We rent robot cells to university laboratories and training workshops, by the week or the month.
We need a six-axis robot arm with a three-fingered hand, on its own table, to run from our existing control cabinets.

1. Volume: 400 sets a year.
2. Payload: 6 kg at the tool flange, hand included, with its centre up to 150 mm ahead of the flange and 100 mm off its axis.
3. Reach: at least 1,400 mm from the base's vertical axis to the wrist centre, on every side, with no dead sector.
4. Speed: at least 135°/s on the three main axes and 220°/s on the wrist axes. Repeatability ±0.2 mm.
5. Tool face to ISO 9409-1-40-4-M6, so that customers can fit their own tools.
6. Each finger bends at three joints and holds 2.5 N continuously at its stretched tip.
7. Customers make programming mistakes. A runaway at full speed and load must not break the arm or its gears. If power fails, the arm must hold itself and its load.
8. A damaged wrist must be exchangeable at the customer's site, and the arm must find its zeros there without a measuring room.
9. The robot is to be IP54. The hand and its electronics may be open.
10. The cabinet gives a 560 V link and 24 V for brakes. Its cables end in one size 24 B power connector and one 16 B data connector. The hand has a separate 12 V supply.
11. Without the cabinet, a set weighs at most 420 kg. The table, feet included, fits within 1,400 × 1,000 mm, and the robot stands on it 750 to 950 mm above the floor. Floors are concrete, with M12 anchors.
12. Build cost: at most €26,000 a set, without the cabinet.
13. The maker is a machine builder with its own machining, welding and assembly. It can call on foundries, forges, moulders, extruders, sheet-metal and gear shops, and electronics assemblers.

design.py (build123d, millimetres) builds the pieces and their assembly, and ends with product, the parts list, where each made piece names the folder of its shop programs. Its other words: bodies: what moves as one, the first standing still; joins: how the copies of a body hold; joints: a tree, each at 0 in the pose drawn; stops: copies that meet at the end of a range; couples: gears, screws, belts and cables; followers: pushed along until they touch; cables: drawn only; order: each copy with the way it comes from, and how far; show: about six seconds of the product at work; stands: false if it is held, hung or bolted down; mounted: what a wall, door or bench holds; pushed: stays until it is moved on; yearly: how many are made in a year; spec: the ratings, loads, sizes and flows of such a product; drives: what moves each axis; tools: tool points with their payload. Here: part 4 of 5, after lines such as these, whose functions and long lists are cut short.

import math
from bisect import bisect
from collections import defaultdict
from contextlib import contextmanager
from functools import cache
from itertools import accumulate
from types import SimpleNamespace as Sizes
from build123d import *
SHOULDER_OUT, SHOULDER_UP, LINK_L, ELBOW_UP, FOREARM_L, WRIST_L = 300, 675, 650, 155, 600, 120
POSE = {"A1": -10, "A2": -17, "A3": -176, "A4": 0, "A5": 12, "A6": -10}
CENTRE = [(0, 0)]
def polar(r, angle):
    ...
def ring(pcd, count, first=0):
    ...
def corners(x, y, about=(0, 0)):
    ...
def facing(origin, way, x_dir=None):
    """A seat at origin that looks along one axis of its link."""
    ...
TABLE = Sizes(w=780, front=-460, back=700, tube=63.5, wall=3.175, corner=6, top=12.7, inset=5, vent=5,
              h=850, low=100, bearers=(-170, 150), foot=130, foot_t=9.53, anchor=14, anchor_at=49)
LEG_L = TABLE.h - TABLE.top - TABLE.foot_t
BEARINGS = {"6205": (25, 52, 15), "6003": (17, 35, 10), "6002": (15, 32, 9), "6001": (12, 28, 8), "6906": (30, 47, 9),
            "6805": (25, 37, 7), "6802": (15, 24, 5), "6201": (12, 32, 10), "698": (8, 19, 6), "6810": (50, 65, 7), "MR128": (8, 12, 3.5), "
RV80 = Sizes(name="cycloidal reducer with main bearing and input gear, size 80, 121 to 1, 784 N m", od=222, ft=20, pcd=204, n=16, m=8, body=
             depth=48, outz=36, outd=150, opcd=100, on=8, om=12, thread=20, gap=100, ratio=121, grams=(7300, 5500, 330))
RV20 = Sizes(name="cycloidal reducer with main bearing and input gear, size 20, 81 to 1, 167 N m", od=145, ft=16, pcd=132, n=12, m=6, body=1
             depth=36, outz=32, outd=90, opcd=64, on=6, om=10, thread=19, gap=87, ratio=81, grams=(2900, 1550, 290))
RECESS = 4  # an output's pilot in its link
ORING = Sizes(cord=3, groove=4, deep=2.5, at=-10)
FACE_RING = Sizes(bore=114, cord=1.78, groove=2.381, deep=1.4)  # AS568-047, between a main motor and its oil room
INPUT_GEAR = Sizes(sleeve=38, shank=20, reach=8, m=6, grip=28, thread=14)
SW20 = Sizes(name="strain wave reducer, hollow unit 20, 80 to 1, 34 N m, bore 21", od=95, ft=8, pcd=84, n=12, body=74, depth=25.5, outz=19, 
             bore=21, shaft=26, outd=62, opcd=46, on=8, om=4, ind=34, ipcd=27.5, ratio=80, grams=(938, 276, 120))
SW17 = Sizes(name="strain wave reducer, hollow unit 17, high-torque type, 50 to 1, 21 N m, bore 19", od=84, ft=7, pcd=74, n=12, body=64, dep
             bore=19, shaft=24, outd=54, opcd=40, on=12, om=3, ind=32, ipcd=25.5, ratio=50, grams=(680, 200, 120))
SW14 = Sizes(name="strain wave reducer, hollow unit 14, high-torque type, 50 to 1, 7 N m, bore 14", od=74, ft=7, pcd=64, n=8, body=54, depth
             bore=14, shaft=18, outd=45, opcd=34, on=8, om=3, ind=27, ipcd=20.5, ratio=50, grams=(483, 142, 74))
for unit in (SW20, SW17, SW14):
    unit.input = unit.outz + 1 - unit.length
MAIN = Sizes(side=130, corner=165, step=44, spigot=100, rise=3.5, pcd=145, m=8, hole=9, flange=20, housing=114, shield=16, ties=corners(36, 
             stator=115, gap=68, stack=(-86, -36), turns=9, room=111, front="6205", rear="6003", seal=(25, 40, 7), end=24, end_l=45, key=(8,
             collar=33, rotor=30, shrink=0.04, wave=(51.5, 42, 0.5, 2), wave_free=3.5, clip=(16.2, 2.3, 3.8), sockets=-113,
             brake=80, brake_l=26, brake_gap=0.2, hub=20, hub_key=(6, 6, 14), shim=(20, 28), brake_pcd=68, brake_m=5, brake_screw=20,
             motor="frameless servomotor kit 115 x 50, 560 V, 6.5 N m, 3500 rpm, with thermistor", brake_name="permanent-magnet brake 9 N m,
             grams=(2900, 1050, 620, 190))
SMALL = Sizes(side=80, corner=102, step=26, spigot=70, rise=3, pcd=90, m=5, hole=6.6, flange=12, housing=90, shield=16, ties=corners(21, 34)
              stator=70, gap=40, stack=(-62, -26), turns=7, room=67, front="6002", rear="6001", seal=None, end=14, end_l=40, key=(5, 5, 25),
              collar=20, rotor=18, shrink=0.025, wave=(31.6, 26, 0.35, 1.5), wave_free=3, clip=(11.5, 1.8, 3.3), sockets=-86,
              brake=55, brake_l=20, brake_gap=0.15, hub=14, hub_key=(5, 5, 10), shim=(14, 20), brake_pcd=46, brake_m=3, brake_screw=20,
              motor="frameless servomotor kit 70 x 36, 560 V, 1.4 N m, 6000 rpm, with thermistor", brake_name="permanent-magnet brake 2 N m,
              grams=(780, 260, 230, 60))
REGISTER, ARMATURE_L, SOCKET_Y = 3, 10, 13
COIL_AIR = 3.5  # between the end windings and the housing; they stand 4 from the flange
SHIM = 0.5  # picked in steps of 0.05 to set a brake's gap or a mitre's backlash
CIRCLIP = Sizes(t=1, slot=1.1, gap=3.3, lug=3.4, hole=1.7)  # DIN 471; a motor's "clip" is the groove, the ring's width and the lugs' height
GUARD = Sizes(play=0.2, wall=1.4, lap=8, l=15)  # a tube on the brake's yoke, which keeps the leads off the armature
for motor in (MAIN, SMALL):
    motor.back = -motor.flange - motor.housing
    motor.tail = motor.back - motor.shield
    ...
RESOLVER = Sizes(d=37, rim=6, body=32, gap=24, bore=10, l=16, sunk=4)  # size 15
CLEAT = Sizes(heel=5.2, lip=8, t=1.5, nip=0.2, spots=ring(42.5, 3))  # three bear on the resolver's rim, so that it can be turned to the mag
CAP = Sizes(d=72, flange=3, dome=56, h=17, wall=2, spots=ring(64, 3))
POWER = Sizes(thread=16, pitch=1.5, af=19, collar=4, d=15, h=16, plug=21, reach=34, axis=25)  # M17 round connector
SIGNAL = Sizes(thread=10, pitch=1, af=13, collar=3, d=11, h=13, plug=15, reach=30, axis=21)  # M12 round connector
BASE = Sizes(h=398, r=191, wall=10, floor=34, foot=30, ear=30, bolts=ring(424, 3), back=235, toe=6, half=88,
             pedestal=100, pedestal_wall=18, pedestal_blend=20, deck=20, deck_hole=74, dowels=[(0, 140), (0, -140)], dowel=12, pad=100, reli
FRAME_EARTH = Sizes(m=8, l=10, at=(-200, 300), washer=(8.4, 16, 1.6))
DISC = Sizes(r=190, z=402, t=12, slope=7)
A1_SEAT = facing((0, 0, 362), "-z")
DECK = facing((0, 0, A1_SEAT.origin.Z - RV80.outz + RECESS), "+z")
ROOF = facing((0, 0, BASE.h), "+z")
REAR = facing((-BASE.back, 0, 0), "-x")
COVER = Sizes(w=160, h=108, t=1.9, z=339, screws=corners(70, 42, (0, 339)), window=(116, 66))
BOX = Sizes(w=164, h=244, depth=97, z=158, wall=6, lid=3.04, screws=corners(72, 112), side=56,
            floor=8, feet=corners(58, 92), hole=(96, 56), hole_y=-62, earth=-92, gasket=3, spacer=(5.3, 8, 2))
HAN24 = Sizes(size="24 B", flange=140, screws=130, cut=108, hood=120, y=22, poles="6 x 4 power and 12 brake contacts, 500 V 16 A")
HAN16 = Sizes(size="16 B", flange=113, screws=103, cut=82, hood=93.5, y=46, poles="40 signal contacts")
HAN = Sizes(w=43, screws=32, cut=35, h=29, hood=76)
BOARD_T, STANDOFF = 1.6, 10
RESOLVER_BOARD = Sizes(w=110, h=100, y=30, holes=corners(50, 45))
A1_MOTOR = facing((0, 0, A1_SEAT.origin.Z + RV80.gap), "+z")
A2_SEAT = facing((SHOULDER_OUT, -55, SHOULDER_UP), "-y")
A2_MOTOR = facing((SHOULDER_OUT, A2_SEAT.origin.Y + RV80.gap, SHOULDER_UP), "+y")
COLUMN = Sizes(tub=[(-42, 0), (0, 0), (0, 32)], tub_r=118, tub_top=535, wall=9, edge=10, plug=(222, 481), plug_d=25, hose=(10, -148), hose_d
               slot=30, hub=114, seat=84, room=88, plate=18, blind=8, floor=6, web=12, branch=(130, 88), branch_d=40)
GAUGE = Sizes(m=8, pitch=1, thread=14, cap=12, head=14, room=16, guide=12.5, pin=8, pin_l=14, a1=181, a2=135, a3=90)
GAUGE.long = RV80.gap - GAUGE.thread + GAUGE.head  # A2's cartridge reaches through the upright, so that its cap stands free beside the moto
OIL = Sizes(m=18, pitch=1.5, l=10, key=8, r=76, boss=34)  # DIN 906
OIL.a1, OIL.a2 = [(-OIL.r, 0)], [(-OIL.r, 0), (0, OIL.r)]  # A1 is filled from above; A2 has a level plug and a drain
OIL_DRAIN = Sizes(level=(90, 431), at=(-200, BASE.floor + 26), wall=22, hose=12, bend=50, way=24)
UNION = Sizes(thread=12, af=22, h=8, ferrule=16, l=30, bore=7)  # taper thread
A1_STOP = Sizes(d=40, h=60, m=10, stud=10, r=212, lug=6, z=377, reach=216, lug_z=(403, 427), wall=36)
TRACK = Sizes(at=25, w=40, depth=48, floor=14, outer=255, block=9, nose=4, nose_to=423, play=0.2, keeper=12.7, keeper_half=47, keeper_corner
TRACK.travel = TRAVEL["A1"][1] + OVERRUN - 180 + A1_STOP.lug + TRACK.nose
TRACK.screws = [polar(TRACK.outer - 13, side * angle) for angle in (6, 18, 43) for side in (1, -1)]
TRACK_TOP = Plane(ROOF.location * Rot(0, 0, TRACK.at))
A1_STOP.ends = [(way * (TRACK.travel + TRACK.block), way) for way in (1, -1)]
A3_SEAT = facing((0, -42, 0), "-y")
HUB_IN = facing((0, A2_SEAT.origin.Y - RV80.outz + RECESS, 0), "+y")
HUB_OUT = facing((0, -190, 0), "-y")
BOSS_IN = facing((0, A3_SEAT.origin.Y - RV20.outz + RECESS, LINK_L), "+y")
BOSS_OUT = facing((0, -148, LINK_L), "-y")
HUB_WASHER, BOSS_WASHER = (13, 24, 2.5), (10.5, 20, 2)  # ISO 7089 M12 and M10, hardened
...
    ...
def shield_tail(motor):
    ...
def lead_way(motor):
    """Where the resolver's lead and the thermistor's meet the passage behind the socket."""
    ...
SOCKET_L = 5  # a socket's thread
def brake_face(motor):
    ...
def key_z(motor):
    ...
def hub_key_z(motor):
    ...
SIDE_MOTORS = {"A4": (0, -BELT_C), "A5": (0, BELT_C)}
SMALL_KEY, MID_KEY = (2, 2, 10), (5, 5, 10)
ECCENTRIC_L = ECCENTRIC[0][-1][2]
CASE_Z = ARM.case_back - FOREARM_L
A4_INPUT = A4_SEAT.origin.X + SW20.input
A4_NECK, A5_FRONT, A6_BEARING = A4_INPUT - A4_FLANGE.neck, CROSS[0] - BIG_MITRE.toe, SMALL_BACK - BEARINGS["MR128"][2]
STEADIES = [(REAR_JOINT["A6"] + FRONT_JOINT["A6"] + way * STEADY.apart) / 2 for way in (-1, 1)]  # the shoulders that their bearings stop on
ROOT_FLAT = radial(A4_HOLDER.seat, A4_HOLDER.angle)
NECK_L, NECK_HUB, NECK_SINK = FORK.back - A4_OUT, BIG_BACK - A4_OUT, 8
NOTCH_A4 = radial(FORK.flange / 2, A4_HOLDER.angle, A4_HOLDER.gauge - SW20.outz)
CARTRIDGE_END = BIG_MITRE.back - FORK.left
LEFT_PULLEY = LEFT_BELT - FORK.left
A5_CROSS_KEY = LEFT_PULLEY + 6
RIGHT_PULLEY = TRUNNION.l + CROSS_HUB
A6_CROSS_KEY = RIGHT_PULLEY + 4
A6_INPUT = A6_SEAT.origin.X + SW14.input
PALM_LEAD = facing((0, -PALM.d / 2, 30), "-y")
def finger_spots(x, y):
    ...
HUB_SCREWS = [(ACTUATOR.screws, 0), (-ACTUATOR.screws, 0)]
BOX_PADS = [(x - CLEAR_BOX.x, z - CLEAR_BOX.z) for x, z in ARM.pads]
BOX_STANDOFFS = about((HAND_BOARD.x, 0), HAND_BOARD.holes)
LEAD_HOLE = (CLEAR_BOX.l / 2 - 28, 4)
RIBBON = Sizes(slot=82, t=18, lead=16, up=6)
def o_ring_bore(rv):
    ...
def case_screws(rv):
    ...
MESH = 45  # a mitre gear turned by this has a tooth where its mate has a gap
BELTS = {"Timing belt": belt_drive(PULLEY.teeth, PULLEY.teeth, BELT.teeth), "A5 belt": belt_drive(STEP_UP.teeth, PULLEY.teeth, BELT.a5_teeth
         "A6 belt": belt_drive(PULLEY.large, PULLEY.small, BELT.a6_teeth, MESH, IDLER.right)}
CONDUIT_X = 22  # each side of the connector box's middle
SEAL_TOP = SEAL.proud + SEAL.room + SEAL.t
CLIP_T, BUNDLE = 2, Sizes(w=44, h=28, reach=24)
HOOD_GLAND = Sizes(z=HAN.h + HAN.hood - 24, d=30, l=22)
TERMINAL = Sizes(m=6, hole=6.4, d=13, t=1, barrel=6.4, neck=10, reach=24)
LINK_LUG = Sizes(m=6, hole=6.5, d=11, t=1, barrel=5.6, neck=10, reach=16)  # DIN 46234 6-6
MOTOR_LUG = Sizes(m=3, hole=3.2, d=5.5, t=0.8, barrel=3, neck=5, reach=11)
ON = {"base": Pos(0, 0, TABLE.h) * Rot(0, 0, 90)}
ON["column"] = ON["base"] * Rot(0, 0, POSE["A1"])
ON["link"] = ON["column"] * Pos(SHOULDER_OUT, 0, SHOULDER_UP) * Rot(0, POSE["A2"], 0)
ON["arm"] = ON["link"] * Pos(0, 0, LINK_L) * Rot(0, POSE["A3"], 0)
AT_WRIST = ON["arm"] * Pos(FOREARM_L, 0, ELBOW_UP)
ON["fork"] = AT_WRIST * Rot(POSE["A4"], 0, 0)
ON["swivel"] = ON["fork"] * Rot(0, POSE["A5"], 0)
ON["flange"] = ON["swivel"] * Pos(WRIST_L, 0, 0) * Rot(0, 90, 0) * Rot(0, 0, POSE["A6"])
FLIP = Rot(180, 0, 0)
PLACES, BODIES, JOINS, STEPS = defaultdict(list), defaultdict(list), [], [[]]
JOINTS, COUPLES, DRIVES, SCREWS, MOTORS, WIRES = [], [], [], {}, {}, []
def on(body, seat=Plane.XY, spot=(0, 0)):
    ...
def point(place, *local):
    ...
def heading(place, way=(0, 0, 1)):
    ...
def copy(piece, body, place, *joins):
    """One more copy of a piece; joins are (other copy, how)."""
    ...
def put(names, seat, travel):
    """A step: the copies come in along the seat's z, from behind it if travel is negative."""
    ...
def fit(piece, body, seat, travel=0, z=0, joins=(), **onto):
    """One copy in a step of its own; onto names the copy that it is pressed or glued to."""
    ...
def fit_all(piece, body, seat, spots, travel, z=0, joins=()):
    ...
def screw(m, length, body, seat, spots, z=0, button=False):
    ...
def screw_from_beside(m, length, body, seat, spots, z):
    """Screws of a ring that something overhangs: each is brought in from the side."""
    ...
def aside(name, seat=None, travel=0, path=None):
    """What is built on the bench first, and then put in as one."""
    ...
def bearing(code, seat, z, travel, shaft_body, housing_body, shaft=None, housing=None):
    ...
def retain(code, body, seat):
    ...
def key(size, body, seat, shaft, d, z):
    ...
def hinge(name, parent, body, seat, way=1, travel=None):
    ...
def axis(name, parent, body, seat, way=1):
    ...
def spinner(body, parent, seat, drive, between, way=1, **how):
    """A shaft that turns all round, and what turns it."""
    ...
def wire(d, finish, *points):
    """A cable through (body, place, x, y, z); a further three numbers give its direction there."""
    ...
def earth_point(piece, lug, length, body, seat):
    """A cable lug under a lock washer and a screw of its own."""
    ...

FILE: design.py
def servomotor(name, motor, body, spin, seat, outlet):
    """Builds a motor on the bench; its plugs leave at the angle outlet. The brake's gap is shimmed and felt while the rotor lies open.
    The leads hang out of the two socket holes as the motor is closed; their contacts are crimped on outside and snapped into the sockets, which go in last."""
    kind = "Main motor" if motor is MAIN else "Wrist motor"
    tail = seat * shield_tail(motor).location
    plugs = {piece: seat * face(motor).location * Rot(0, 0, outlet) for piece, face in (("Motor", power_face), ("Resolver", signal_face))}
    earth = seat * Pos(*motor.earth[0], motor.back + REGISTER) * Rot(0, 0, -12)
    flange = fit(f"{kind} flange", body, seat)
    fit(f"{kind} wave washer", body, seat, -25, motor.wave_at)
    with aside(f"{name} stator", seat, -30):
        housing = fit(f"{kind} housing", body, seat)
        winding = fit(f"{kind} stator", body, seat, 90, glue=housing)
    with aside(f"{name} rotor", seat, motor.back - 60):
        shaft = fit(f"{kind} shaft", spin, seat)
        magnets = fit(f"{kind} rotor", spin, seat, -140, press=shaft)
        bearing(motor.front, seat, motor.front_at, 70, spin, body, shaft)
        fit(f"{kind} brake shim", spin, seat, -80, brake_face(motor) + ARMATURE_L)
        key(motor.hub_key, spin, seat, shaft, motor.hub, hub_key_z(motor))
        fit(f"{kind} brake armature", spin, seat, -80, brake_face(motor), glue=shaft)
        with aside(f"{name} shield", seat, -70):
            shield = fit(f"{kind} shield", body, seat)
            bearing(motor.rear, seat, motor.rear_at, 20, spin, body, shaft, shield)
            earth_point("Motor earth lug", MOTOR_LUG, 6, body, earth)
            yoke = fit(f"{kind} brake", body, seat, 10, motor.back + REGISTER)
            screw(motor.brake_m, motor.brake_screw, body, tail, motor.brake_spots, -motor.brake_m - 1)
        fit(f"{kind} circlip", spin, seat, -30, motor.rear_at - CIRCLIP.t, snap=shaft)
        fit(f"{kind} guard", body, seat, motor.end_l - motor.back, motor.back + REGISTER + motor.brake_l - GUARD.lap, glue=yoke)
    fit_all(f"{kind} tie screw", body, tail, motor.ties, motor.tie_l + 2)
    place = seat * Pos(0, 0, motor.tail + RESOLVER.sunk - RESOLVER.l)
    put([copy("Resolver stator", body, place), copy("Resolver rotor", spin, place, (shaft, "glue"))], seat, -25)
    fit_all("Resolver cleat", body, tail, CLEAT.spots, 15, RESOLVER.rim - RESOLVER.sunk)
    screw(3, 10, body, tail, CLEAT.spots, RESOLVER.rim - RESOLVER.sunk + CLEAT.t)
    for piece, place in plugs.items():
        fit(f"{piece} socket", body, place, 12)
    fit("Motor cap", body, tail, 20)
    screw(3, 10, body, tail, CAP.spots, CAP.flange)
    if motor.seal:
        fit("Shaft seal", body, seat, 55, motor.rise - motor.seal[2], press=flange)
        fit("Motor O-ring", body, seat, 55, FACE_RING.cord / 2 - FACE_RING.deep)
    MOTORS[name] = Sizes(motor=motor, body=body, seat=seat, by=[winding, magnets], plugs=plugs, earth=earth)
    return shaft


def reducer(rv, body, output_body, seat, output_seat):
    size = "Large" if rv is RV80 else "Small"
    with aside(f"{body} reducer {output_body}", seat, rv.depth + 10):
        put([copy(f"{size} reducer case", body, seat), copy(f"{size} reducer output", output_body, output_seat)], seat, 0)
        fit(f"O-ring {o_ring_bore(rv)}", body, seat, -rv.depth, ORING.at)
        if rv is RV80:
            fit("Hose union" if output_body == "base" else "Oil plug", output_body, output_seat, 15, rv.outz)
    screw(rv.m, 5 * rv.m if rv is RV20 else 35, body, seat, case_screws(rv), rv.ft)


def main_motor(name, rv, body, seat, turn, outlet, way):
    size, spin, place = "Large" if rv is RV80 else "Small", f"{name} rotor", seat * Pos(0, 0, -rv.gap) * Rot(0, 0, turn)
    with aside(f"{name} motor", place, -rv.gap - 20):
        shaft = servomotor(name, MAIN, body, spin, place, outlet)
        key(MAIN.key, spin, place, shaft, MAIN.end, key_z(MAIN))
        gear = fit(f"{size} reducer input gear", spin, place, 50)
        screw(INPUT_GEAR.m, 40, spin, place, CENTRE, MAIN.end_l + INPUT_GEAR.grip)
    screw(MAIN.m, 35, body, place * FLIP, MAIN.mounts, MAIN.flange)
    spinner(spin, body, place, name, [gear, f"{size} reducer output-{2 if name == 'A2' else 1}"], way, ratio=rv.ratio * (-1 if name == "A1" else 1), unit=True)


def wave_reducer(name, body, output_body, seat, output_seat, input_seat, travel):
    return put([copy(f"{name} reducer housing", body, seat), copy(f"{name} reducer output", output_body, output_seat), copy(f"{name} reducer input", f"{name} input", input_seat)], seat, travel)


def build_table():
    x0, x1, y = TABLE.front + TABLE.tube / 2, TABLE.back - TABLE.tube / 2, (TABLE.w - TABLE.tube) / 2
    frame, high, low = ON["base"], -TABLE.top - TABLE.tube / 2, TABLE.low - TABLE.h
    top = fit("Table top", "base", frame, z=-TABLE.top)
    legs = {(x, side): fit("Table leg", "base", frame * Pos(x, side * y) * Rot(0, 0, -90 * side), -50, -TABLE.top - LEG_L / 2, joins=[(top, "weld")]) for x in (x0, x1) for side in (1, -1)}
    longs = []
    for z, way in ((high, 1), (low, -1)):
        under = [(top, "weld")] if z == high else []
        for side in (1, -1):
            longs.append(copy("Long rail", "base", frame * Pos((x0 + x1) / 2, side * y, z) * Rot(0, 90, 0), (legs[x0, side], "weld"), (legs[x1, side], "weld"), *under))
            put(longs[-1:], frame * Rot(-90 * side, 0, 0), 100)
        for x, side in ((x0, -1), (x1, 1)):
            put([copy("Short rail", "base", frame * Pos(x, 0, z) * Rot(90, 0, -90), (legs[x, 1], "weld"), (legs[x, -1], "weld"), *under)], frame * Rot(0, 90 * side, 0), 100)
    for x in TABLE.bearers:
        put([copy("Short rail", "base", frame * Pos(x, 0, high) * Rot(90, 0, -90), (longs[0], "weld"), (longs[1], "weld"), (top, "weld"))], frame, -100)
    for (x, side), leg in legs.items():
        fit("Table foot", "base", frame * Pos(x, side * y), -30, -TABLE.h, joins=[(leg, "weld")])
    return top


ON_UNION = on("base", DRAIN_PORT.offset(-OIL_DRAIN.wall)) * FLIP

def build_base():
    base, column, roof, track = ON["base"], ON["column"], on("base", ROOF), on("base", TRACK_TOP)
    with aside("table"):
        top = build_table()
        fit("Base dowel", "base", base * Pos(*BASE.dowels[0]), 20, -BASE.dowel, press=top)
        fit("Diamond pin", "base", base * Pos(*BASE.dowels[1]), 20, -BASE.dowel, glue=top)
    with aside("base and column", base, 30):
        fit("Column", "column", column)
        reducer(RV80, "column", "base", on("column", A1_SEAT), on("base", A1_SEAT))
        reducer(RV80, "column", "link", on("column", A2_SEAT), on("link", facing((0, A2_SEAT.origin.Y, 0), "-y")))
        with aside("base", base, -100):
            fit("Base", "base", base)
            fit("Notch pin", "base", roof * Pos(*NOTCH_A1[0]), 20, 1 - GAUGE.pin_l, glue="Base-1")
            fit("Hose union", "base", ON_UNION, 15)
            STEPS[-1][-1]["path"] = [heading(ON_UNION, (0, 0, 15)), heading(base, (65, 0, 0)), heading(base, (0, 0, BASE.h))]  # down the trough and under the roof
            fit("Oil plug", "base", on("base", DRAIN_PORT), 15)
            fit("Washer M8", "base", on("base", EARTH_PORT), 10)
            screw(FRAME_EARTH.m, FRAME_EARTH.l, "base", on("base", EARTH_PORT), CENTRE, FRAME_EARTH.washer[2])
            pads = []
            for seat in A1_BUFFERS:
                pads.append(fit("Track pad", "base", on("base", seat), A1_STOP.stud))
                STEPS[-1][-1]["path"] = [heading(on("base", seat), (0, 0, A1_STOP.stud + 0.5)), heading(track, (0, 0, TRACK.depth))]
            fit("Trailing stop", "trailing stop", track * Pos(A1_STOP.r, 0), TRACK.depth + 5, -TRACK.depth)
            fit("Stop keeper", "base", track, 30)
            screw(10, 30, "base", track, TRACK.screws, TRACK.keeper)
        screw(RV80.om, 35, "base", on("base", DECK) * FLIP, ring(RV80.opcd, RV80.on), RECESS + BASE.deck)
    screw_from_beside(20, 70, "base", base, BASE.bolts, BASE.foot - 2)
    fit_all("Washer M20", "base", base * FLIP, BASE.bolts, 40, TABLE.top)
    fit_all("Nut M20", "base", base * FLIP, BASE.bolts, 40, TABLE.top + 3)
    axis("A1", "base", "column", on("base", A1_SEAT), -1)
    hinge("trailing stop", "base", "trailing stop", roof, 1, (-TRACK.travel, TRACK.travel))
    return pads


def build_column():
    for seat, plugs in ((A1_MOTOR, OIL.a1), (A1_LEVEL.offset(-1), CENTRE), (A2_MOTOR, OIL.a2)):
        fit_all("Oil plug", "column", on("column", seat), plugs, 15)
    main_motor("A1", RV80, "column", on("column", A1_SEAT), -90, -50, -1)
    main_motor("A2", RV80, "column", on("column", A2_SEAT), -90, 90, -1)
    fit("Gauge cartridge", "column", on("column", A1_GAUGE, NOTCH_A1[0]), 20)
    fit("Long gauge cartridge", "column", on("column", A2_SEAT, A2_GAUGE[0]) * FLIP, RV80.gap + 5, GAUGE.thread)
    fit("Tub plug", "column", on("column", TUB_PLUG), 20, press="Column-1")
    for seat in A2_BUFFERS:
        fit("Stop buffer", "column", on("column", seat), 15)


ON_LINK_EARTH = on("link", HUB_FLOOR, LINK.earth) * Rot(0, 0, 180)


def build_link():
    hub = on("link", HUB_IN)
    with aside("link arm", hub, -40):
        link = fit("Link arm", "link", ON["link"])
        fit("Notch pin", "link", hub * Pos(*NOTCH_A2[0]) * Rot(0, 0, 90), 20, LUG_FACE + 1 - GAUGE.pin_l, glue=link)
        fit("Notch post", "link", on("link", BOSS_IN, NOTCH_A3[0]) * Rot(0, 0, ARM.gauge_at - 180), 20, POST.foot, glue=link)
        for seat in A3_BUFFERS:
            fit("A3 buffer", "link", on("link", seat), 15)
        for seat in LINK_CLAMPS:
            fit("Ribbon clip", "link", on("link", seat) * Rot(0, 0, 180), 10)
            screw(6, 12, "link", on("link", seat), CENTRE, CLIP_T)
    fit_all("Washer M12", "link", on("link", HUB_FLOOR), ring(RV80.opcd, RV80.on), 10)
    screw(RV80.om, 40, "link", on("link", HUB_FLOOR), ring(RV80.opcd, RV80.on), HUB_WASHER[2])
    axis("A2", "column", "link", on("column", A2_SEAT), -1)


def belt(piece, body, seat, z, travel):
    return fit(piece, body, seat, travel, z + PULLEY.face / 2)


def idler(side, drive, flats_out):
    seat, lift = side * Pos(*drive.idler), IDLER.spacer[2]
    place = seat * Rot(0, 0, drive.turn - 90) * Pos(0, IDLER.throw, lift + ECCENTRIC_L * flats_out) * Rot(0, 180 * flats_out, 0)
    fit("Idler spacer", "fork", seat, 25)
    with aside("idler", seat, 25):
        eccentric = fit("Idler eccentric", "fork", place)
        fit(f"Bearing {IDLER.bearing}", "fork", place, 15, IDLER.foot, press=eccentric)
    screw(4, 25, "fork", seat, CENTRE, lift + ECCENTRIC_L, button=True)


def bolt_wrist_motor(seat, length):
    fit_all("Washer M5", "arm", seat * FLIP, SMALL.mounts, 10, SMALL.flange)
    screw(SMALL.m, length, "arm", seat * FLIP, SMALL.mounts, SMALL.flange + 1)


def build_arm():
    with aside("arm", on("arm", A3_SEAT), -40):
        arm = fit("Arm", "arm", ON["arm"])
        reducer(RV20, "arm", "link", on("arm", A3_SEAT), on("link", facing((0, A3_SEAT.origin.Y, LINK_L), "-y")))
        main_motor("A3", RV20, "arm", on("arm", A3_SEAT), 90, -100, -1)
        fit("Oil plug", "arm", on("arm", ARM_OIL), 20, 7)
        holder = on("arm", GAUGE_SEAT)
        with aside("gauge holder", holder, 40):
            fit("Gauge holder", "arm", holder)
            fit("Gauge cartridge", "arm", holder * A3_GAUGE.location, 20)
        screw(5, 35, "arm", holder, HOLDER.screws, HOLDER.h - HOLDER.sink)
        bearing("6906", on("arm", CASE_SEAT), -BEARINGS["6906"][2], 50, "A4 input", "arm", housing=arm)
        retain("6906", "arm", on("arm", CASE_SEAT))
    fit_all("Washer M10", "link", on("link", BOSS_OUT), ring(RV20.opcd, RV20.on), 40, -LINK.sink)
    screw(RV20.om, 70, "link", on("link", BOSS_OUT), ring(RV20.opcd, RV20.on), BOSS_WASHER[2] - LINK.sink)
    axis("A3", "link", "arm", on("arm", A3_SEAT), -1)


def mitre(size, body, seat, shaft):
    """A gear with its apex on the seat, over the shim that sets the mesh."""
    fit(f"{size} mitre shim", body, seat, -30, (BIG_MITRE if size == "Large" else SMALL_MITRE).back - SHIM)
    return fit(f"{size} mitre gear", body, seat, -30, glue=shaft)


def a6_cartridge(name, body, spin, seat, turn, fork=None):
    """As the swivel's trunnion it takes its large bearing on the bench, and is pressed into the fork by that bearing's outer ring."""
    turned_seat = seat * Rot(0, 0, turn)
    with aside(name, seat, 45):
        housing = fit("A6 cartridge", body, seat)
        if fork:
            bearing("6810", seat, TRUNNION.l - BEARINGS["6810"][2], 12, body, "fork", housing, fork)
        rings = bearing("698", seat, -TRUNNION.rise, -12, spin, body, housing=housing)
        shaft = fit("A6 cross shaft", spin, turned_seat, 50, glue=rings[0])
        bearing("698", seat, TRUNNION.l - BEARINGS["698"][2], 30, spin, body, shaft, housing)
        gear = mitre("Small", spin, turned_seat * Pos(0, 0, SWIVEL.right), shaft)
        key(SMALL_KEY, spin, turned_seat, shaft, SMALL_MITRE.bore, A6_CROSS_KEY)
    return Sizes(housing=housing, shaft=shaft, gear=gear, seat=turned_seat)


def steady(seat, travel, bar, tube):
    """Slid over an end of the A6 bar up to its shoulder, and later pushed into the A5 tube with it."""
    with aside(f"steady {len(PLACES['Steady carrier']) + 1}", seat, travel):
        carrier = fit("Steady carrier", "A5 shaft", seat)
        bearing(STEADY.bearing, seat, 0, -10, "A6 shaft", "A5 shaft", bar, carrier)
        for z, way in zip(STEADY.grooves, (-1, 1)):
            fit("Steady O-ring", "A5 shaft", seat, way * STEADY.l, z, press=tube)


def build_wrist():
    along = AT_WRIST * facing((0, 0, 0), "+x").location
    root, neck = along * Pos(0, 0, A4_SEAT.origin.X), on("fork", facing((A4_OUT, 0, 0), "+x"))
    rearward = along * Pos(0, 0, CROSS[0]) * FLIP
    left, right, nose = on("fork", LEFT), on("fork", RIGHT), on("swivel", A6_SEAT)
    a6_turn = BELTS["A6 belt"].groove + POSE["A5"] - MESH
    with aside("wrist", along, -CASE_Z - 100):
        fit("Wrist root", "arm", root)
        a4 = wave_reducer("A4", "arm", "fork", root, on("fork", A4_SEAT), root, 45)
        screw(3, 16, "arm", root, ring(SW20.pcd, SW20.n), SW20.ft)
        with aside("A4 shaft", along, -20):
            shaft = fit("A4 shaft", "A4 input", along)
            fit("A4 flange", "A4 input", along, 20, A4_INPUT, glue=shaft)
        screw(3, 12, "A4 input", along * FLIP, ring(SW20.ipcd, 6), A4_FLANGE.t - A4_INPUT)
        fit("A4 spline", "A4 input", along, -20, glue=shaft)
        with aside("neck", along, -CASE_Z - 100):
            housing = fit("Wrist neck", "fork", neck)
            fit("Notch pin", "fork", neck * NOTCH_A4.location, 20, 1 - GAUGE.pin_l, glue=housing)
            rings = bearing("6802", neck, 2, -12, "A5 shaft", "fork", housing=housing)
            with aside("inner shafts", along, -60):
                tube = fit("A5 shaft", "A5 shaft", along)
                a5_end = fit("A5 shaft end", "A5 shaft", along, 20, press=rings[0], glue=tube)
                with aside("A6 shaft", along, CASE_Z):
                    bar = fit("A6 shaft", "A6 shaft", along)
                    for seat in (along * Pos(0, 0, STEADIES[0]) * FLIP, along * Pos(0, 0, STEADIES[1])):
                        steady(seat, STEADY.apart, bar, tube)
                    fit("A6 spline", "A6 shaft", along, -20, glue=bar)
                    a6_end = fit("A6 shaft end", "A6 shaft", along, 20, glue=bar)
                bearing("MR128", along, A6_BEARING, 20, "A6 shaft", "A5 shaft", a6_end, a5_end)
                fit("A5 spline", "A5 shaft", along, -80, glue=tube)
            bearing("6802", neck, NECK_HUB - 5, 30, "A5 shaft", "fork", a5_end, housing)
        screw(4, 20, "fork", neck, ring(SW20.opcd, SW20.on), NECK_L + 3 - NECK_SINK)
        big, small = mitre("Large", "A5 shaft", rearward, a5_end), mitre("Small", "A6 shaft", rearward, a6_end)
        fork = put([copy("Fork", "fork", ON["fork"])], along, 50)[0]
        screw(5, 25, "fork", on("fork", FORK_BACK) * FLIP, FORK.screws, FORK.ft)
        for side, seat in zip(FORK_SIDES, A5_BUFFERS):
            fit_all("Grease plug", "fork", on("fork", side), FORK_GREASE, 15, FORK.plug[1])
            fit("A5 buffer", "fork", on("fork", seat), 15)
        holder = root * ROOT_FLAT.location
        fit("A4 gauge holder", "arm", holder, 15)
        screw(4, 20, "arm", holder, A4_HOLDER.screws, A4_HOLDER.t)
        fit("Gauge cartridge", "arm", holder * Pos(A4_HOLDER.gauge, 0), 20, A4_HOLDER.t)

        seat = left * Pos(*CROSS)
        turned_seat = seat * Rot(0, 0, MESH)
        with aside("A5 cartridge", seat, 60):
            housing = fit("A5 cartridge", "fork", seat)
            rings = bearing("6802", seat, CARTRIDGE_END, -12, "A5 cross", "fork", housing=housing)
            a5_cross = fit("A5 cross shaft", "A5 cross", turned_seat, 65, press=rings[0])
            bearing("6802", seat, 0, 30, "A5 cross", "fork", a5_cross, housing)
            big_mate = mitre("Large", "A5 cross", turned_seat * Pos(0, 0, -FORK.left), a5_cross)
            key(MID_KEY, "A5 cross", turned_seat, a5_cross, SMALL.end, A5_CROSS_KEY)
        screw(4, 12, "fork", seat, CARTRIDGE.screws, CARTRIDGE.ft, button=True)
        seat = on("fork", SWIVEL_RIGHT, CROSS)
        first = a6_cartridge("fork cartridge", "fork", "A6 cross", seat, MESH)
        screw(3, 16, "fork", seat, TRUNNION.screws, TRUNNION.l - TRUNNION.sink)

        seat, a5_turn = on("fork", A5_SEAT), BELTS["A5 belt"].groove
        a5 = wave_reducer("A5", "fork", "swivel", seat, on("swivel", A5_SEAT), seat * Rot(0, 0, -a5_turn), -55)
        screw(3, 16, "fork", seat * FLIP, ring(SW17.pcd, SW17.n))
        pinion_seat = on("swivel", facing((0, 0, 0), "+x")) * Rot(0, 0, -a6_turn)
        with aside("swivel", path=[heading(ON["fork"], (0, -3, 0)), heading(ON["swivel"], (150, 0, 0))]):
            swivel = fit("Swivel", "swivel", ON["swivel"])
            fit("Notch pin", "swivel", on("swivel", SWIVEL_RIGHT, A5_GAUGE.at[0]), 20, -A5_GAUGE.sunk, glue=swivel)
            for seat, _ in SWIVEL_GREASE:
                fit("Grease plug", "swivel", on("swivel", seat), 15, -1)
            with aside("A6 reducer", nose, 90):
                a6 = wave_reducer("A6", "swivel", "flange", nose * Rot(0, 0, A6_HOLDER.turn), ON["flange"] * Pos(0, 0, -TOOL.t - SW14.outz), pinion_seat * Pos(0, 0, A6_SEAT.origin.X), 0)
                shaft = fit("A6 pinion shaft", "A6 input", pinion_seat, -10)
                screw(3, 8, "A6 input", pinion_seat * FLIP, ring(SW14.ipcd, 6), 4 - A6_INPUT)
                pinion = mitre("Small", "A6 input", pinion_seat, shaft)
            screw(3, 12, "swivel", nose, A6_SCREWS[2:], SW14.ft)
            holder = nose * Pos(0, 0, SW14.ft)
            fit("A6 gauge holder", "swivel", holder, 15)
            screw(3, 30, "swivel", holder, A6_SCREWS[:2], A6_HOLDER.h - A6_HOLDER.sink)
            fit("Gauge cartridge", "swivel", holder * A6_GAUGE.location, 20)
            fit("Tool flange", "flange", ON["flange"], 10, -TOOL.t)
            screw(3, 12, "flange", ON["flange"], ring(SW14.opcd, SW14.on), -TOOL.sink)
        seat = on("swivel", SWIVEL_RIGHT)
        second = a6_cartridge("trunnion", "swivel", "A6 transfer", seat, MESH + a6_turn, fork)
        screw(3, 60, "swivel", seat, SWIVEL.screws, TRUNNION.l - TRUNNION.sink)
        fit_all("Gauge cartridge", "fork", right, A5_GAUGE.at, 20)

        wheel = fit("Input pulley", "A5 input", left * Rot(0, 0, a5_turn), 10, LEFT_PULLEY)
        screw(3, 16, "A5 input", left, ring(SW17.ipcd, 6, a5_turn), LEFT_PULLEY + PULLEY.face, button=True)
        band = belt("A5 belt", "fork", left, LEFT_PULLEY, 25)
        drive = fit("Step up pulley", "A5 cross", turned_seat * FLIP, -20, -LEFT_PULLEY - PULLEY.face, glue=a5_cross)
        spinner("A5 input", "fork", left, "A5", [a5[2], a5[1]], ratio=-SW17.ratio, unit=True)
        spinner("A5 cross", "fork", turned_seat, "A5 input", [drive, wheel], belt=band)
        spinner("A5 shaft", "fork", rearward, "A5 cross", [big, big_mate], ratio=-1)

        wheel, drive = fit("Swivel pulley", "A6 transfer", second.seat, 20, RIGHT_PULLEY), fit("Cross pulley", "A6 cross", first.seat, 20, RIGHT_PULLEY)
        band = belt("A6 belt", "fork", on("fork", SWIVEL_RIGHT), RIGHT_PULLEY, 25)
        for cap, spin, seat in (("Swivel pulley cap", "A6 transfer", second.seat), ("Pulley cap", "A6 cross", first.seat)):
            fit(cap, spin, seat, 10, RIGHT_PULLEY + PULLEY.face)
            screw(3, 8, spin, seat, CENTRE, RIGHT_PULLEY + PULLEY.face + PULLEY.cap, button=True)
        spinner("A6 input", "swivel", nose, "A6", [a6[2], a6[1]], ratio=-SW14.ratio, unit=True)
        spinner("A6 transfer", "swivel", second.seat, "A6 input", [second.gear, pinion], ratio=-1)
        spinner("A6 cross", "fork", first.seat, "A6 transfer", [drive, wheel], belt=band)
        spinner("A6 shaft", "fork", rearward, "A6 cross", [small, first.gear], ratio=-1)
        spinner("A4 input", "arm", root, "A4", [a4[2], a4[1]], ratio=-SW20.ratio, unit=True)
        for side, piece in ((left, "A5 belt"), (right, "A6 belt")):
            idler(side, BELTS[piece], flats_out=side is right)
            fit("Belt cover", "fork", side, 30)
            screw(3, 10, "fork", side, FORK.cover, BELT_COVER.seat)
    screw_from_beside(6, 25, "arm", on("arm", NOSE), ring(ROOT.pcd, ROOT.n, 180 / ROOT.n), ROOT.ft)
    axis("A4", "arm", "fork", root)
    axis("A5", "fork", "swivel", left)
    axis("A6", "swivel", "flange", nose)


def build_belt_case():
    """After the wrist, whose three splines stand free in the open case: each hub is slid on by itself, in view."""
    case, back = on("arm", CASE), on("arm", CASE.offset(PLATE.t))
    pulleys = {"A4": fit("A4 pulley", "A4 input", case, 75, REAR_PULLEYS["A4"], press="Bearing 6906 inner-1")}
    belts = {"A4": belt("Timing belt", "arm", case * Rot(0, 0, 90), REAR_PULLEYS["A4"], 40)}
    with aside("motor plate", case, 50):
        plate = fit("Motor plate", "arm", case)
        rings = bearing("6805", case, 0, -15, "A5 shaft", "arm", housing=plate)
        retain("6805", "arm", case * FLIP)
        with aside("A5 pulley", case, -15):
            pulleys["A5"] = fit("A5 pulley", "A5 shaft", case, z=REAR_PULLEYS["A5"], press=rings[0])
            belts["A5"] = belt("Timing belt", "arm", case * Rot(0, 0, -90), REAR_PULLEYS["A5"], 30)
    screw(5, 16, "arm", back, PLATE.screws, -5.5)
    for name, spot in SIDE_MOTORS.items():
        seat, spin = back * Pos(*spot) * Rot(0, 180, 0), f"{name} rotor"
        with aside(f"{name} motor", seat, -50):
            shaft = servomotor(name, SMALL, "arm", spin, seat, 90)
            key(SMALL.key, spin, seat, shaft, SMALL.end, key_z(SMALL))
            pulley = fit("Motor pulley", spin, seat, 35, PLATE.t - REAR_PULLEYS[name] - PULLEY.face, glue=shaft)
        bolt_wrist_motor(seat, 20)
        spinner(spin, "arm", seat, "A4 input" if name == "A4" else "A5 shaft", [pulley, pulleys[name]], belt=belts[name])
    fit("Motor spacer", "arm", back, 15)
    seat = back * Pos(0, 0, PLATE.spacer) * Rot(0, 180, 0)
    with aside("A6 motor", seat, -70):
        shaft = servomotor("A6", SMALL, "arm", "A6 shaft", seat, 90)
        key(SMALL.key, "A6 shaft", seat, shaft, SMALL.end, key_z(SMALL))
        fit("A6 coupling", "A6 shaft", seat, 40, SMALL.end_l + COUPLING.spline - COUPLING.l, glue=shaft)
    bolt_wrist_motor(seat, 80)
    fit("Belt hatch", "arm", on("arm", HATCH_SEAT), 10)
    screw(4, 10, "arm", on("arm", HATCH_SEAT), HATCH.screws, HATCH.t, button=True)


ON_BOX = on("base", REAR, (0, BOX.z))
HAN_PLACES = {han.size: ON_BOX * box_side(sign).location * Pos(han.y, 0) for sign, han in BOX_PLUGS}
ON_EARTH = ON_BOX * box_side(-1).location * Pos(BOX.earth, 0) * Rot(0, 0, -125)
ON_RESOLVER_BOARD = ON_BOX * Pos(0, RESOLVER_BOARD.y, BOX.floor + STANDOFF)
CLIP_AT = (CONDUIT.pad[0] - CONDUIT.reach, CONDUIT.pad[1] - CONDUIT.main / 2 - CLIP_T)
ON_ENTRY, ON_BRANCH = ON_BOX * Pos(0, BOX.hole_y, BOX.floor), on("column", A1_GAUGE, COLUMN.branch)
ON_SEAL = on("arm", facing((CLIP_AT[0], CONDUIT.end - SEAL.proud, CLIP_AT[1]), "+y"))


def fit_harness():
    """The harness is made up and tested on the bench. Its motor ends are fed in at the open box, and with a hand through each open cover up through the disc and the link arm,
    one plug after the other. Then the slit bushes and seals and the clips are closed round the conduits and leads."""
    fit("Connector box", "base", ON_BOX, 20)
    screw(6, 20, "base", ON_BOX, BOX.feet, BOX.floor)
    for seat in BOX_BREATHERS:
        fit("Breather", "base", ON_BOX * seat.location, 10)
    fit("Entry frame", "base", ON_ENTRY, 100, press="Connector box-1")
    for piece, seat in (("Conduit bush", on("column", A1_GAUGE, COLUMN.hose)), ("Branch bush", ON_BRANCH)):
        fit(piece, "column", seat, 20, press="Column-1")
    earth_point("Link earth lug", LINK_LUG, 12, "link", ON_LINK_EARTH)
    hub = on("link", HUB_OUT)
    with aside("hub cover", hub, 70):
        cover = fit("Hub cover", "link", hub)
        fit("Clinch nut", "link", hub * Pos(*CLINCH.at[0]), -10, press=cover)
    screw(5, 12, "link", hub, LINK.cover_screws, LINK.cover_t, button=True)
    for body, seat in (("link", hub * Pos(*CLINCH.at[0], LINK.cover_t)), ("arm", on("arm", CLIP_PAD))):
        fit("Conduit clip", body, seat, 10)
        screw(6, 12, body, seat, CENTRE, CLIP_T)
    fit("Conduit seal", "arm", ON_SEAL, 20)
    for motor in MOTORS.values():
        for piece, place in motor.plugs.items():
            fit(f"{piece} plug", motor.body, place, 20)


def build_connector_box():
    rear = on("base", REAR)
    fit_all("Stud standoff", "base", ON_BOX, BOARD_POSTS, 100, BOX.floor)
    fit("Resolver board", "base", ON_RESOLVER_BOARD, 90)
    screw(3, 6, "base", ON_RESOLVER_BOARD, RESOLVER_BOARD.holes, BOARD_T)
    for kind, han in (("Motor", HAN24), ("Data", HAN16)):
        fit(f"{kind} connector housing", "base", HAN_PLACES[han.size], 20)
        screw(4, 10, "base", HAN_PLACES[han.size], corners(han.screws / 2, HAN.screws / 2), 4)
        fit(f"{kind} connector hood", "base", HAN_PLACES[han.size], 25)
    earth_point("Earth terminal", TERMINAL, 10, "base", ON_EARTH)
    fit("Box gasket", "base", ON_BOX, 10, BOX.depth)
    fit_all("Lid spacer", "base", ON_BOX, BOX.screws, 10, BOX.depth)
    fit("Box lid", "base", ON_BOX, 10, BOX.depth + BOX.spacer[2])
    screw(5, 16, "base", ON_BOX, BOX.screws, BOX.depth + BOX.spacer[2] + BOX.lid, button=True)
    fit("Base cover", "base", rear, 10)
    screw(6, 10, "base", rear, COVER.screws, COVER.t, button=True)


ON_PALM = ON["flange"] * Pos(0, 0, SENSOR.h)
PHALANGES = {}


def build_finger(name, x, y, turn, angles):
    seat, body = ON_PALM * Pos(x, y, PALM.h + PALM.plate) * Rot(0, 0, turn), "flange"
    unit = lambda place, body, moving, angle: [copy("Finger actuator", body, place), copy("Finger actuator output", moving, place * Pos(0, 0, ACTUATOR.l) * Rot(0, angle, 0) * Pos(0, 0, -ACTUATOR.l))]
    PHALANGES[name] = [(body, seat)]
    with aside(name, seat, 10):
        by = put(unit(seat, body, f"{name} 1", angles[0]), seat, 0)
        for k, angle in enumerate(angles, 1):
            link, joint = f"{name} {k}", seat * Pos(0, 0, ACTUATOR.l) * Rot(0, angle, 0)
            hinge(link, body, link, joint * Rot(-90, 0, 0), 1, [end - angle for end in FINGER_TRAVEL])
            DRIVES.append({"joint": link, "by": by, "rated": 0.5, "peak": 1.2, "speed": 180})
            seat, body = joint * Pos(0, 0, BRACKET.reach + BRACKET.t), link
            with aside(link, joint, 25):
                fit("Finger bracket", link, joint)
                by = put(unit(seat, link, f"{name} {k + 1}", angles[k]) if k < len(angles) else [copy("Finger tip", link, seat)], seat, 10)
                screw(3, 6, link, seat * FLIP, CENTRE, BRACKET.t, button=True)
            for side in (90, -90):
                screw(2, 5, link, joint * Rot(side, 0, 0), HUB_SCREWS, ACTUATOR.across / 2 + BRACKET.t)
            PHALANGES[name].append((body, seat))


def build_hand():
    flange, plate = ON["flange"], ON_PALM * Pos(0, 0, PALM.h)
    fit("Flange dowel", "flange", flange * Pos(*TOOL.pin[0]), 12, -TOOL.deep, press="Tool flange-1")
    fit("Force sensor", "flange", flange, 15)
    screw(6, 20, "flange", flange, TOOL.screws, SENSOR.floor)
    fit("Palm", "flange", ON_PALM, 10)
    fit("Lead grommet", "flange", ON_PALM * PALM_LEAD.location, 10, press="Palm-1")
    screw(5, 16, "flange", ON_PALM, SENSOR.screws, PALM.floor)
    with aside("fingers", plate, 10):
        lid = fit("Palm plate", "flange", plate)
        fit_all("Wire grommet", "flange", plate, finger_spots(PALM.wire, 0), 10, PALM.plate, [(lid, "press")])
        for name, finger in FINGERS.items():
            build_finger(name, *finger)
        screw(3, 8, "flange", plate * FLIP, [(x, -y) for x, y in finger_spots(0, 0)], button=True)
    screw(4, 10, "flange", plate, PALM.screws, PALM.plate, button=True)


ON_CLEAR = on("arm", ARM_PADS, (CLEAR_BOX.x, CLEAR_BOX.z))
ON_LEAD = ON_CLEAR * facing((LEAD_HOLE[0], CLEAR_BOX.w / 2, CLEAR_BOX.t + CLEAR_BOX.h / 2 + LEAD_HOLE[1]), "+y").location

ON_HAND_BOARD = ON_CLEAR * Pos(HAND_BOARD.x, 0, CLEAR_BOX.t + STANDOFF)


def build_clear_box():
    t, middle = CLEAR_BOX.t, ON_CLEAR * Pos(0, 0, CLEAR_BOX.t + CLEAR_BOX.h / 2)
    with aside("clear box", ON_CLEAR, 20):
        back = fit("Clear back", "arm", ON_CLEAR)
        sides = put([copy("Clear side", "arm", middle * Pos(0, y) * Rot(90, 0, 0), (back, "glue")) for y in (CLEAR_BOX.w / 2, t - CLEAR_BOX.w / 2)], ON_CLEAR, 10)
        ends = put([copy("Clear end", "arm", middle * Pos(x, 0) * Rot(90, 90, 0), *[(other, "glue") for other in (back, *sides)]) for x in (CLEAR_BOX.l / 2 - 1 - t, 1 - CLEAR_BOX.l / 2)], ON_CLEAR, 50)
        fit("Lead grommet", "arm", ON_LEAD, 10, press=sides[0])
        fit("Ribbon grommet", "arm", middle * facing((1 - CLEAR_BOX.l / 2, 0, RIBBON.up), "-x").location, 10, press=ends[1])
        for piece, m, spots in (("Post", 4, CLEAR_BOX.posts), ("Standoff", 3, BOX_STANDOFFS)):
            fit_all(piece, "arm", ON_CLEAR, spots, 50, t)
            screw(m, 2 * m + 2, "arm", ON_CLEAR * FLIP, spots, button=True)
    fit_all("Washer M6", "arm", ON_CLEAR, BOX_PADS, 50, t)
    screw(6, 16, "arm", ON_CLEAR, BOX_PADS, t + 1.6, button=True)
    fit("Hand board", "arm", ON_HAND_BOARD, 40)
    screw(3, 6, "arm", ON_HAND_BOARD, HAND_BOARD.holes, BOARD_T)
    fit("Clear lid", "arm", ON_CLEAR, 10, t + CLEAR_BOX.h)
    screw(4, 10, "arm", ON_CLEAR, CLEAR_BOX.posts, 2 * t + CLEAR_BOX.h, button=True)


TRACK_PADS = build_base()
build_column()
build_link()
build_arm()
build_wrist()
build_belt_case()
fit_harness()
build_connector_box()
build_hand()
build_clear_box()


# ======================================================================== cables
BLACK, RIBBON_PINK = "black rubber", "#cfa592 plastic"
STRAND_D = 12
RESOLVER_PLUGS = Sizes(x=(-40, -24, -8, 8, 24, 40), y=-38, data=(38, 20), h=9)  # on the resolver board
HAND_PLUGS = Sizes(ribbons=-HAND_BOARD.w / 2, lead=(68, 0), h=7)  # on the hand board


def way(body, *points, place=None):
    return [(body, place or ON[body], *p) for p in points]


def round_pedestal(r, z, *angles):
    return way("base", *[(*polar(r, angle), z) for angle in angles])


def lay_supply_cables():
    for han, d, finish, route in ((HAN24, 22, BLACK, [(-300, 185, 40), (-345, 240, 13), (-462, 252, 14), (-500, 265, -50), (-485, 275, -170), (-480, 180, -335), (-480, 130, -600), (-520, 130, -800), (-640, 130, -838)]),
                                  (HAN16, 16, "#a9b4ba plastic", [(-305, -160, 80), (-370, -155, 28), (-460, -156, 12), (-492, -130, -60), (-478, -73, -290), (-478, -60, -600), (-520, -60, -800), (-640, -60, -841)])):
        wire(d, finish, ("base", HAN_PLACES[han.size], -han.hood / 2 - HOOD_GLAND.l, 0, HOOD_GLAND.z, -1, 0, 0), *way("base", *route))
    wire(7, "#e3b416 plastic", ("base", ON_EARTH, TERMINAL.reach, 0, TERMINAL.barrel / 2, 1, 0, 0),
         *way("base", (-370, 110, 28), (-455, 135, 14), (-482, 163, -70), (-478, 170, -180), (-476, 147, -330), (-478, 80, -600), (-520, 70, -800), (-640, 70, -846)))


def lay_drain_hose():
    z, port = OIL_DRAIN.at[1], A1_SEAT.origin.Z - RV80.outz - UNION.l
    wire(OIL_DRAIN.hose, BLACK, *way("base", (0, 0, port, 0, 0, -1), (0, 0, z + OIL_DRAIN.bend, 0, 0, -1), (-OIL_DRAIN.bend, 0, z, -1, 0, 0), (-160, 0, z, -1, 0, 0)), ("base", ON_UNION, 0, 0, UNION.l, 0, 0, -1))


def through_seal(body, place, spot):
    """A lead from the conduit's end out through its hole."""
    return way(body, (*spot, SEAL.proud, 0, 0, 1), (*spot, SEAL_TOP, 0, 0, 1), place=place)


SHOULDER_BOW = [(88, -131, 452, 0.85, 0.45, 0.3), (174, -94, 453, 0.95, 0.15, -0.15), (267, -105, 460, 0.9, -0.35, 0.3), (327, -147, 508, 0.4, -0.6, 0.7), (335, -194, 583, -0.25, -0.45, 0.85)]  # on the column, with directions


def lay_harness():
    """Two conduits loop round the pedestal; one ends in the column's disc, the other on the arm. That one hangs in a bow from the disc to its clip on the A2 axis:
    550 long, of which A2 takes 525 at its rear end with no bend under three diameters. A bow in the link arm holds the elbow's slack, and it slides through the upper window in a wear sleeve."""
    level, hose = BOX.z + BOX.hole_y, (0, HUB_OUT.origin.Y - LINK.cover_t - CLIP_T - CONDUIT.main / 2)
    mouth, (rise, lean) = -BASE.back - BOX.floor - SEAL.proud, polar(1, COLUMN.slant)
    sliding = way("link", (12, -168, 385, -0.15, -0.55, 1), (*hose, 495, -0.1, -0.25, 1), (-45, -232, 582, -1, 0, 1))
    to_link = [*way("base", (mouth, -CONDUIT_X, level, 1, 0, 0), (-225, -CONDUIT_X, level, 1, 0, 0)), *round_pedestal(156, 80, 206), *round_pedestal(154, BASE.floor + 22, 245, 280, 315, 350), *round_pedestal(154, 74, 382),
               *round_pedestal(154, 152, 402), *round_pedestal(154, 234, 384), *round_pedestal(152, 252, 345),
               *way("column", (88, -122, 238, -1, -0.65, 0), (8, -148, 264, -1, 0, 1), (-22, -148, 331, 0, 0, 1), (*COLUMN.hose, DISC.z + DISC.t / 2, lean, 0, rise), *SHOULDER_BOW),
               *way("link", (*hose, -12, 0, 0, 1), (*hose, 88, 0, 0, 1))]
    wire(CONDUIT.main, BLACK, *to_link, *way("link", (25, -126, 270, 0, 0, 1)), *sliding, *way("link", (-115, -212, 607), (-146, -145, 596)),
         *way("arm", (CLIP_AT[0], -45, CLIP_AT[1], 0, 1, 0), (CLIP_AT[0], CONDUIT.end, CLIP_AT[1], 0, 1, 0)))
    wire(CONDUIT.sleeve, BLACK, *sliding)
    wire(CONDUIT.branch, BLACK, *way("base", (mouth, CONDUIT_X, level, 1, 0, 0), (-215, CONDUIT_X, level, 1, 0, 0)), *round_pedestal(145, 90, 160), *round_pedestal(120, 60, 120, 80, 40, 0, -40), *round_pedestal(118, 110, -75),
         *round_pedestal(116, 200, -70), *round_pedestal(116, 250, -35), *round_pedestal(132, 284, 0), *way("column", (*COLUMN.branch, 370, 0, 0, 1)), ("column", ON_BRANCH, 0, 0, SEAL.proud, 0, 0, 1))
    # The link arm's earth leaves the conduit at a sealed branch, which is not drawn
    wire(EARTH_D, "green-yellow plastic", ("base", HAN_PLACES[HAN24.size], -36, 0, -10, 0, 0, -1), ("base", ON_BOX, -5, -45, 62), ("base", ON_ENTRY, CONDUIT_X, 0, SEAL_TOP, 0, 0, -1), *to_link,
         *way("link", (6, -193, 135), (4, -160, 150), (-4, -142, 110), (-12, -140, 45)), ("link", ON_LINK_EARTH, LINK_LUG.reach, 0, LINK_LUG.barrel / 2, -1, 0, 0.3))
    leads = about((-CONDUIT_X, 0), SEAL.leads[CONDUIT.branch]) + about((CONDUIT_X, 0), SEAL.leads[CONDUIT.main])
    for k, (power, signal, plug) in enumerate(zip(leads[::2], leads[1::2], RESOLVER_PLUGS.x)):
        pin = 10 * k - 25
        wire(POWER_D, BLACK, *through_seal("base", ON_ENTRY, power), ("base", ON_ENTRY, power[0] - 6, power[1] + 30, 62), ("base", ON_BOX, -35, HAN24.y + pin - 8, BOX.side + 8),
             ("base", HAN_PLACES[HAN24.size], pin, 0, -10, 0, 0, 1))
        wire(SIGNAL_D, BLACK, *through_seal("base", ON_ENTRY, signal), ("base", ON_ENTRY, (plug + signal[0]) / 2, 27 + signal[1] / 2, 44), ("base", ON_RESOLVER_BOARD, plug, RESOLVER_PLUGS.y, BOARD_T, 0, 0, -1))
    wire(POWER_D, BLACK, ("base", ON_RESOLVER_BOARD, *RESOLVER_PLUGS.data, BOARD_T, 0, 0, 1), ("base", HAN_PLACES[HAN16.size], 4, 0, -10, 0, 0, 1))


MOTOR_LEADS = {  # from the conduit's end to the power plug; the resolver's lead lies beside it
    "A1": [(125, 88, 560), (92, 90, 636)], "A2": [(165, 80, 520), (270, 76, 560)], "A3": [(131, 150, 80), (85, 212, 86), (28, 244, 86)],
    "A4": [(105, 98, 96), (20, 92, 112), (-100, 80, 100)], "A5": [(105, 100, 112), (20, 92, 160), (-100, 78, 230)], "A6": [(105, 110, 104), (20, 104, 135), (-130, 80, 155)]}


def lay_motor_leads():
    holes = iter([(ON_BRANCH, spot) for spot in SEAL.leads[CONDUIT.branch]] + [(ON_SEAL, spot) for spot in SEAL.leads[CONDUIT.main]])
    for name, m in MOTORS.items():
        motor = m.motor
        for d, kind, plug, aside_by in ((POWER_D, POWER, m.plugs["Motor"], 4), (SIGNAL_D, SIGNAL, m.plugs["Resolver"], -4)):
            route = [(x + aside_by, y + aside_by, z) if m.body == "column" else (x, y + aside_by, z + aside_by) for x, y, z in MOTOR_LEADS[name]]
            wire(d, BLACK, *through_seal(m.body, *next(holes)), *way(m.body, *route), (m.body, plug, kind.reach, 0, kind.axis, -1, 0, 0))
        pin, coil, wall, turns = motor.side / 2 - SOCKET_L, motor.room / 2 - COIL_AIR, motor.room / 2 - 2, motor.stack[0] - motor.turns
        beside = lambda r, y, z: (math.sqrt(r ** 2 - y ** 2), y, z)
        wire(2, "green-yellow plastic", (m.body, m.seat, pin, SOCKET_Y + 2, motor.sockets - 3, -1, 0, 0), (m.body, m.seat, *polar(motor.earth[0][1], 45), motor.back + REGISTER + 5),
             (m.body, m.earth, MOTOR_LUG.reach, 0, MOTOR_LUG.barrel / 2, -1, 0, 0))
        for y, colour in ((SOCKET_Y - 3, "brown"), (SOCKET_Y, "black"), (SOCKET_Y + 3, "grey")):
            wire(2, f"{colour} plastic", *way(m.body, (pin, y, motor.sockets + 1, -1, 0, 0), (*beside(wall, y, motor.sockets + 9), 0, 0, 1), beside(coil, y, turns + 3), place=m.seat))
        for y, colour in ((SOCKET_Y - 2, "red"), (SOCKET_Y + 2, "white")):
            wire(1.5, f"{colour} plastic", *way(m.body, (pin, y, motor.sockets - 3, -1, 0, 0), (*beside(motor.brake / 2, y, motor.sockets - 3), -1, 0, 0), place=m.seat))
        (resolver, thermistor), level = lead_way(motor), signal_face(motor).origin.Z
        wire(1, "white plastic", *way(m.body, beside(RESOLVER.body / 2, -9, motor.tail - 7), (*resolver, motor.tail, 0, 0, 1), (*resolver, level - 3, 0, 0, 1),
                                      (resolver[0] + 3, -SOCKET_Y, level, 1, 0, 0), (pin, -SOCKET_Y, level, 1, 0, 0), place=m.seat))
        wire(1, "blue plastic", *way(m.body, beside(coil, -SOCKET_Y, turns + 3), (*beside(wall, -SOCKET_Y, motor.sockets + 9), 0, 0, -1), (*thermistor, motor.back + REGISTER, 0, 0, -1),
                                     (*thermistor, level + 3, 0, 0, -1), (thermistor[0] + 3, -SOCKET_Y, level, 1, 0, 0), (pin, -SOCKET_Y, level, 1, 0, 0), place=m.seat))


def strand(finish, route, *shifts):
    """One of the cables that lie side by side along a route of (body, x, y, z, and the way across); shifts are (from which point on, across, out), in diameters."""
    spots, through = [Vector(point(ON[body], *p[:3])) for body, *p in route], []
    for k, (body, *p) in enumerate(route):
        _, across, out = [shift for shift in shifts if shift[0] <= k][-1]
        ahead = (spots[min(k + 1, len(spots) - 1)] - spots[max(k - 1, 0)]).normalized()
        normal = ahead.cross(Vector(heading(ON[body], p[3:]))).normalized()
        through.append((body, Location(), *(spots[k] + (normal.cross(ahead) * across + normal * out) * STRAND_D)))
    wire(STRAND_D, finish, *through)
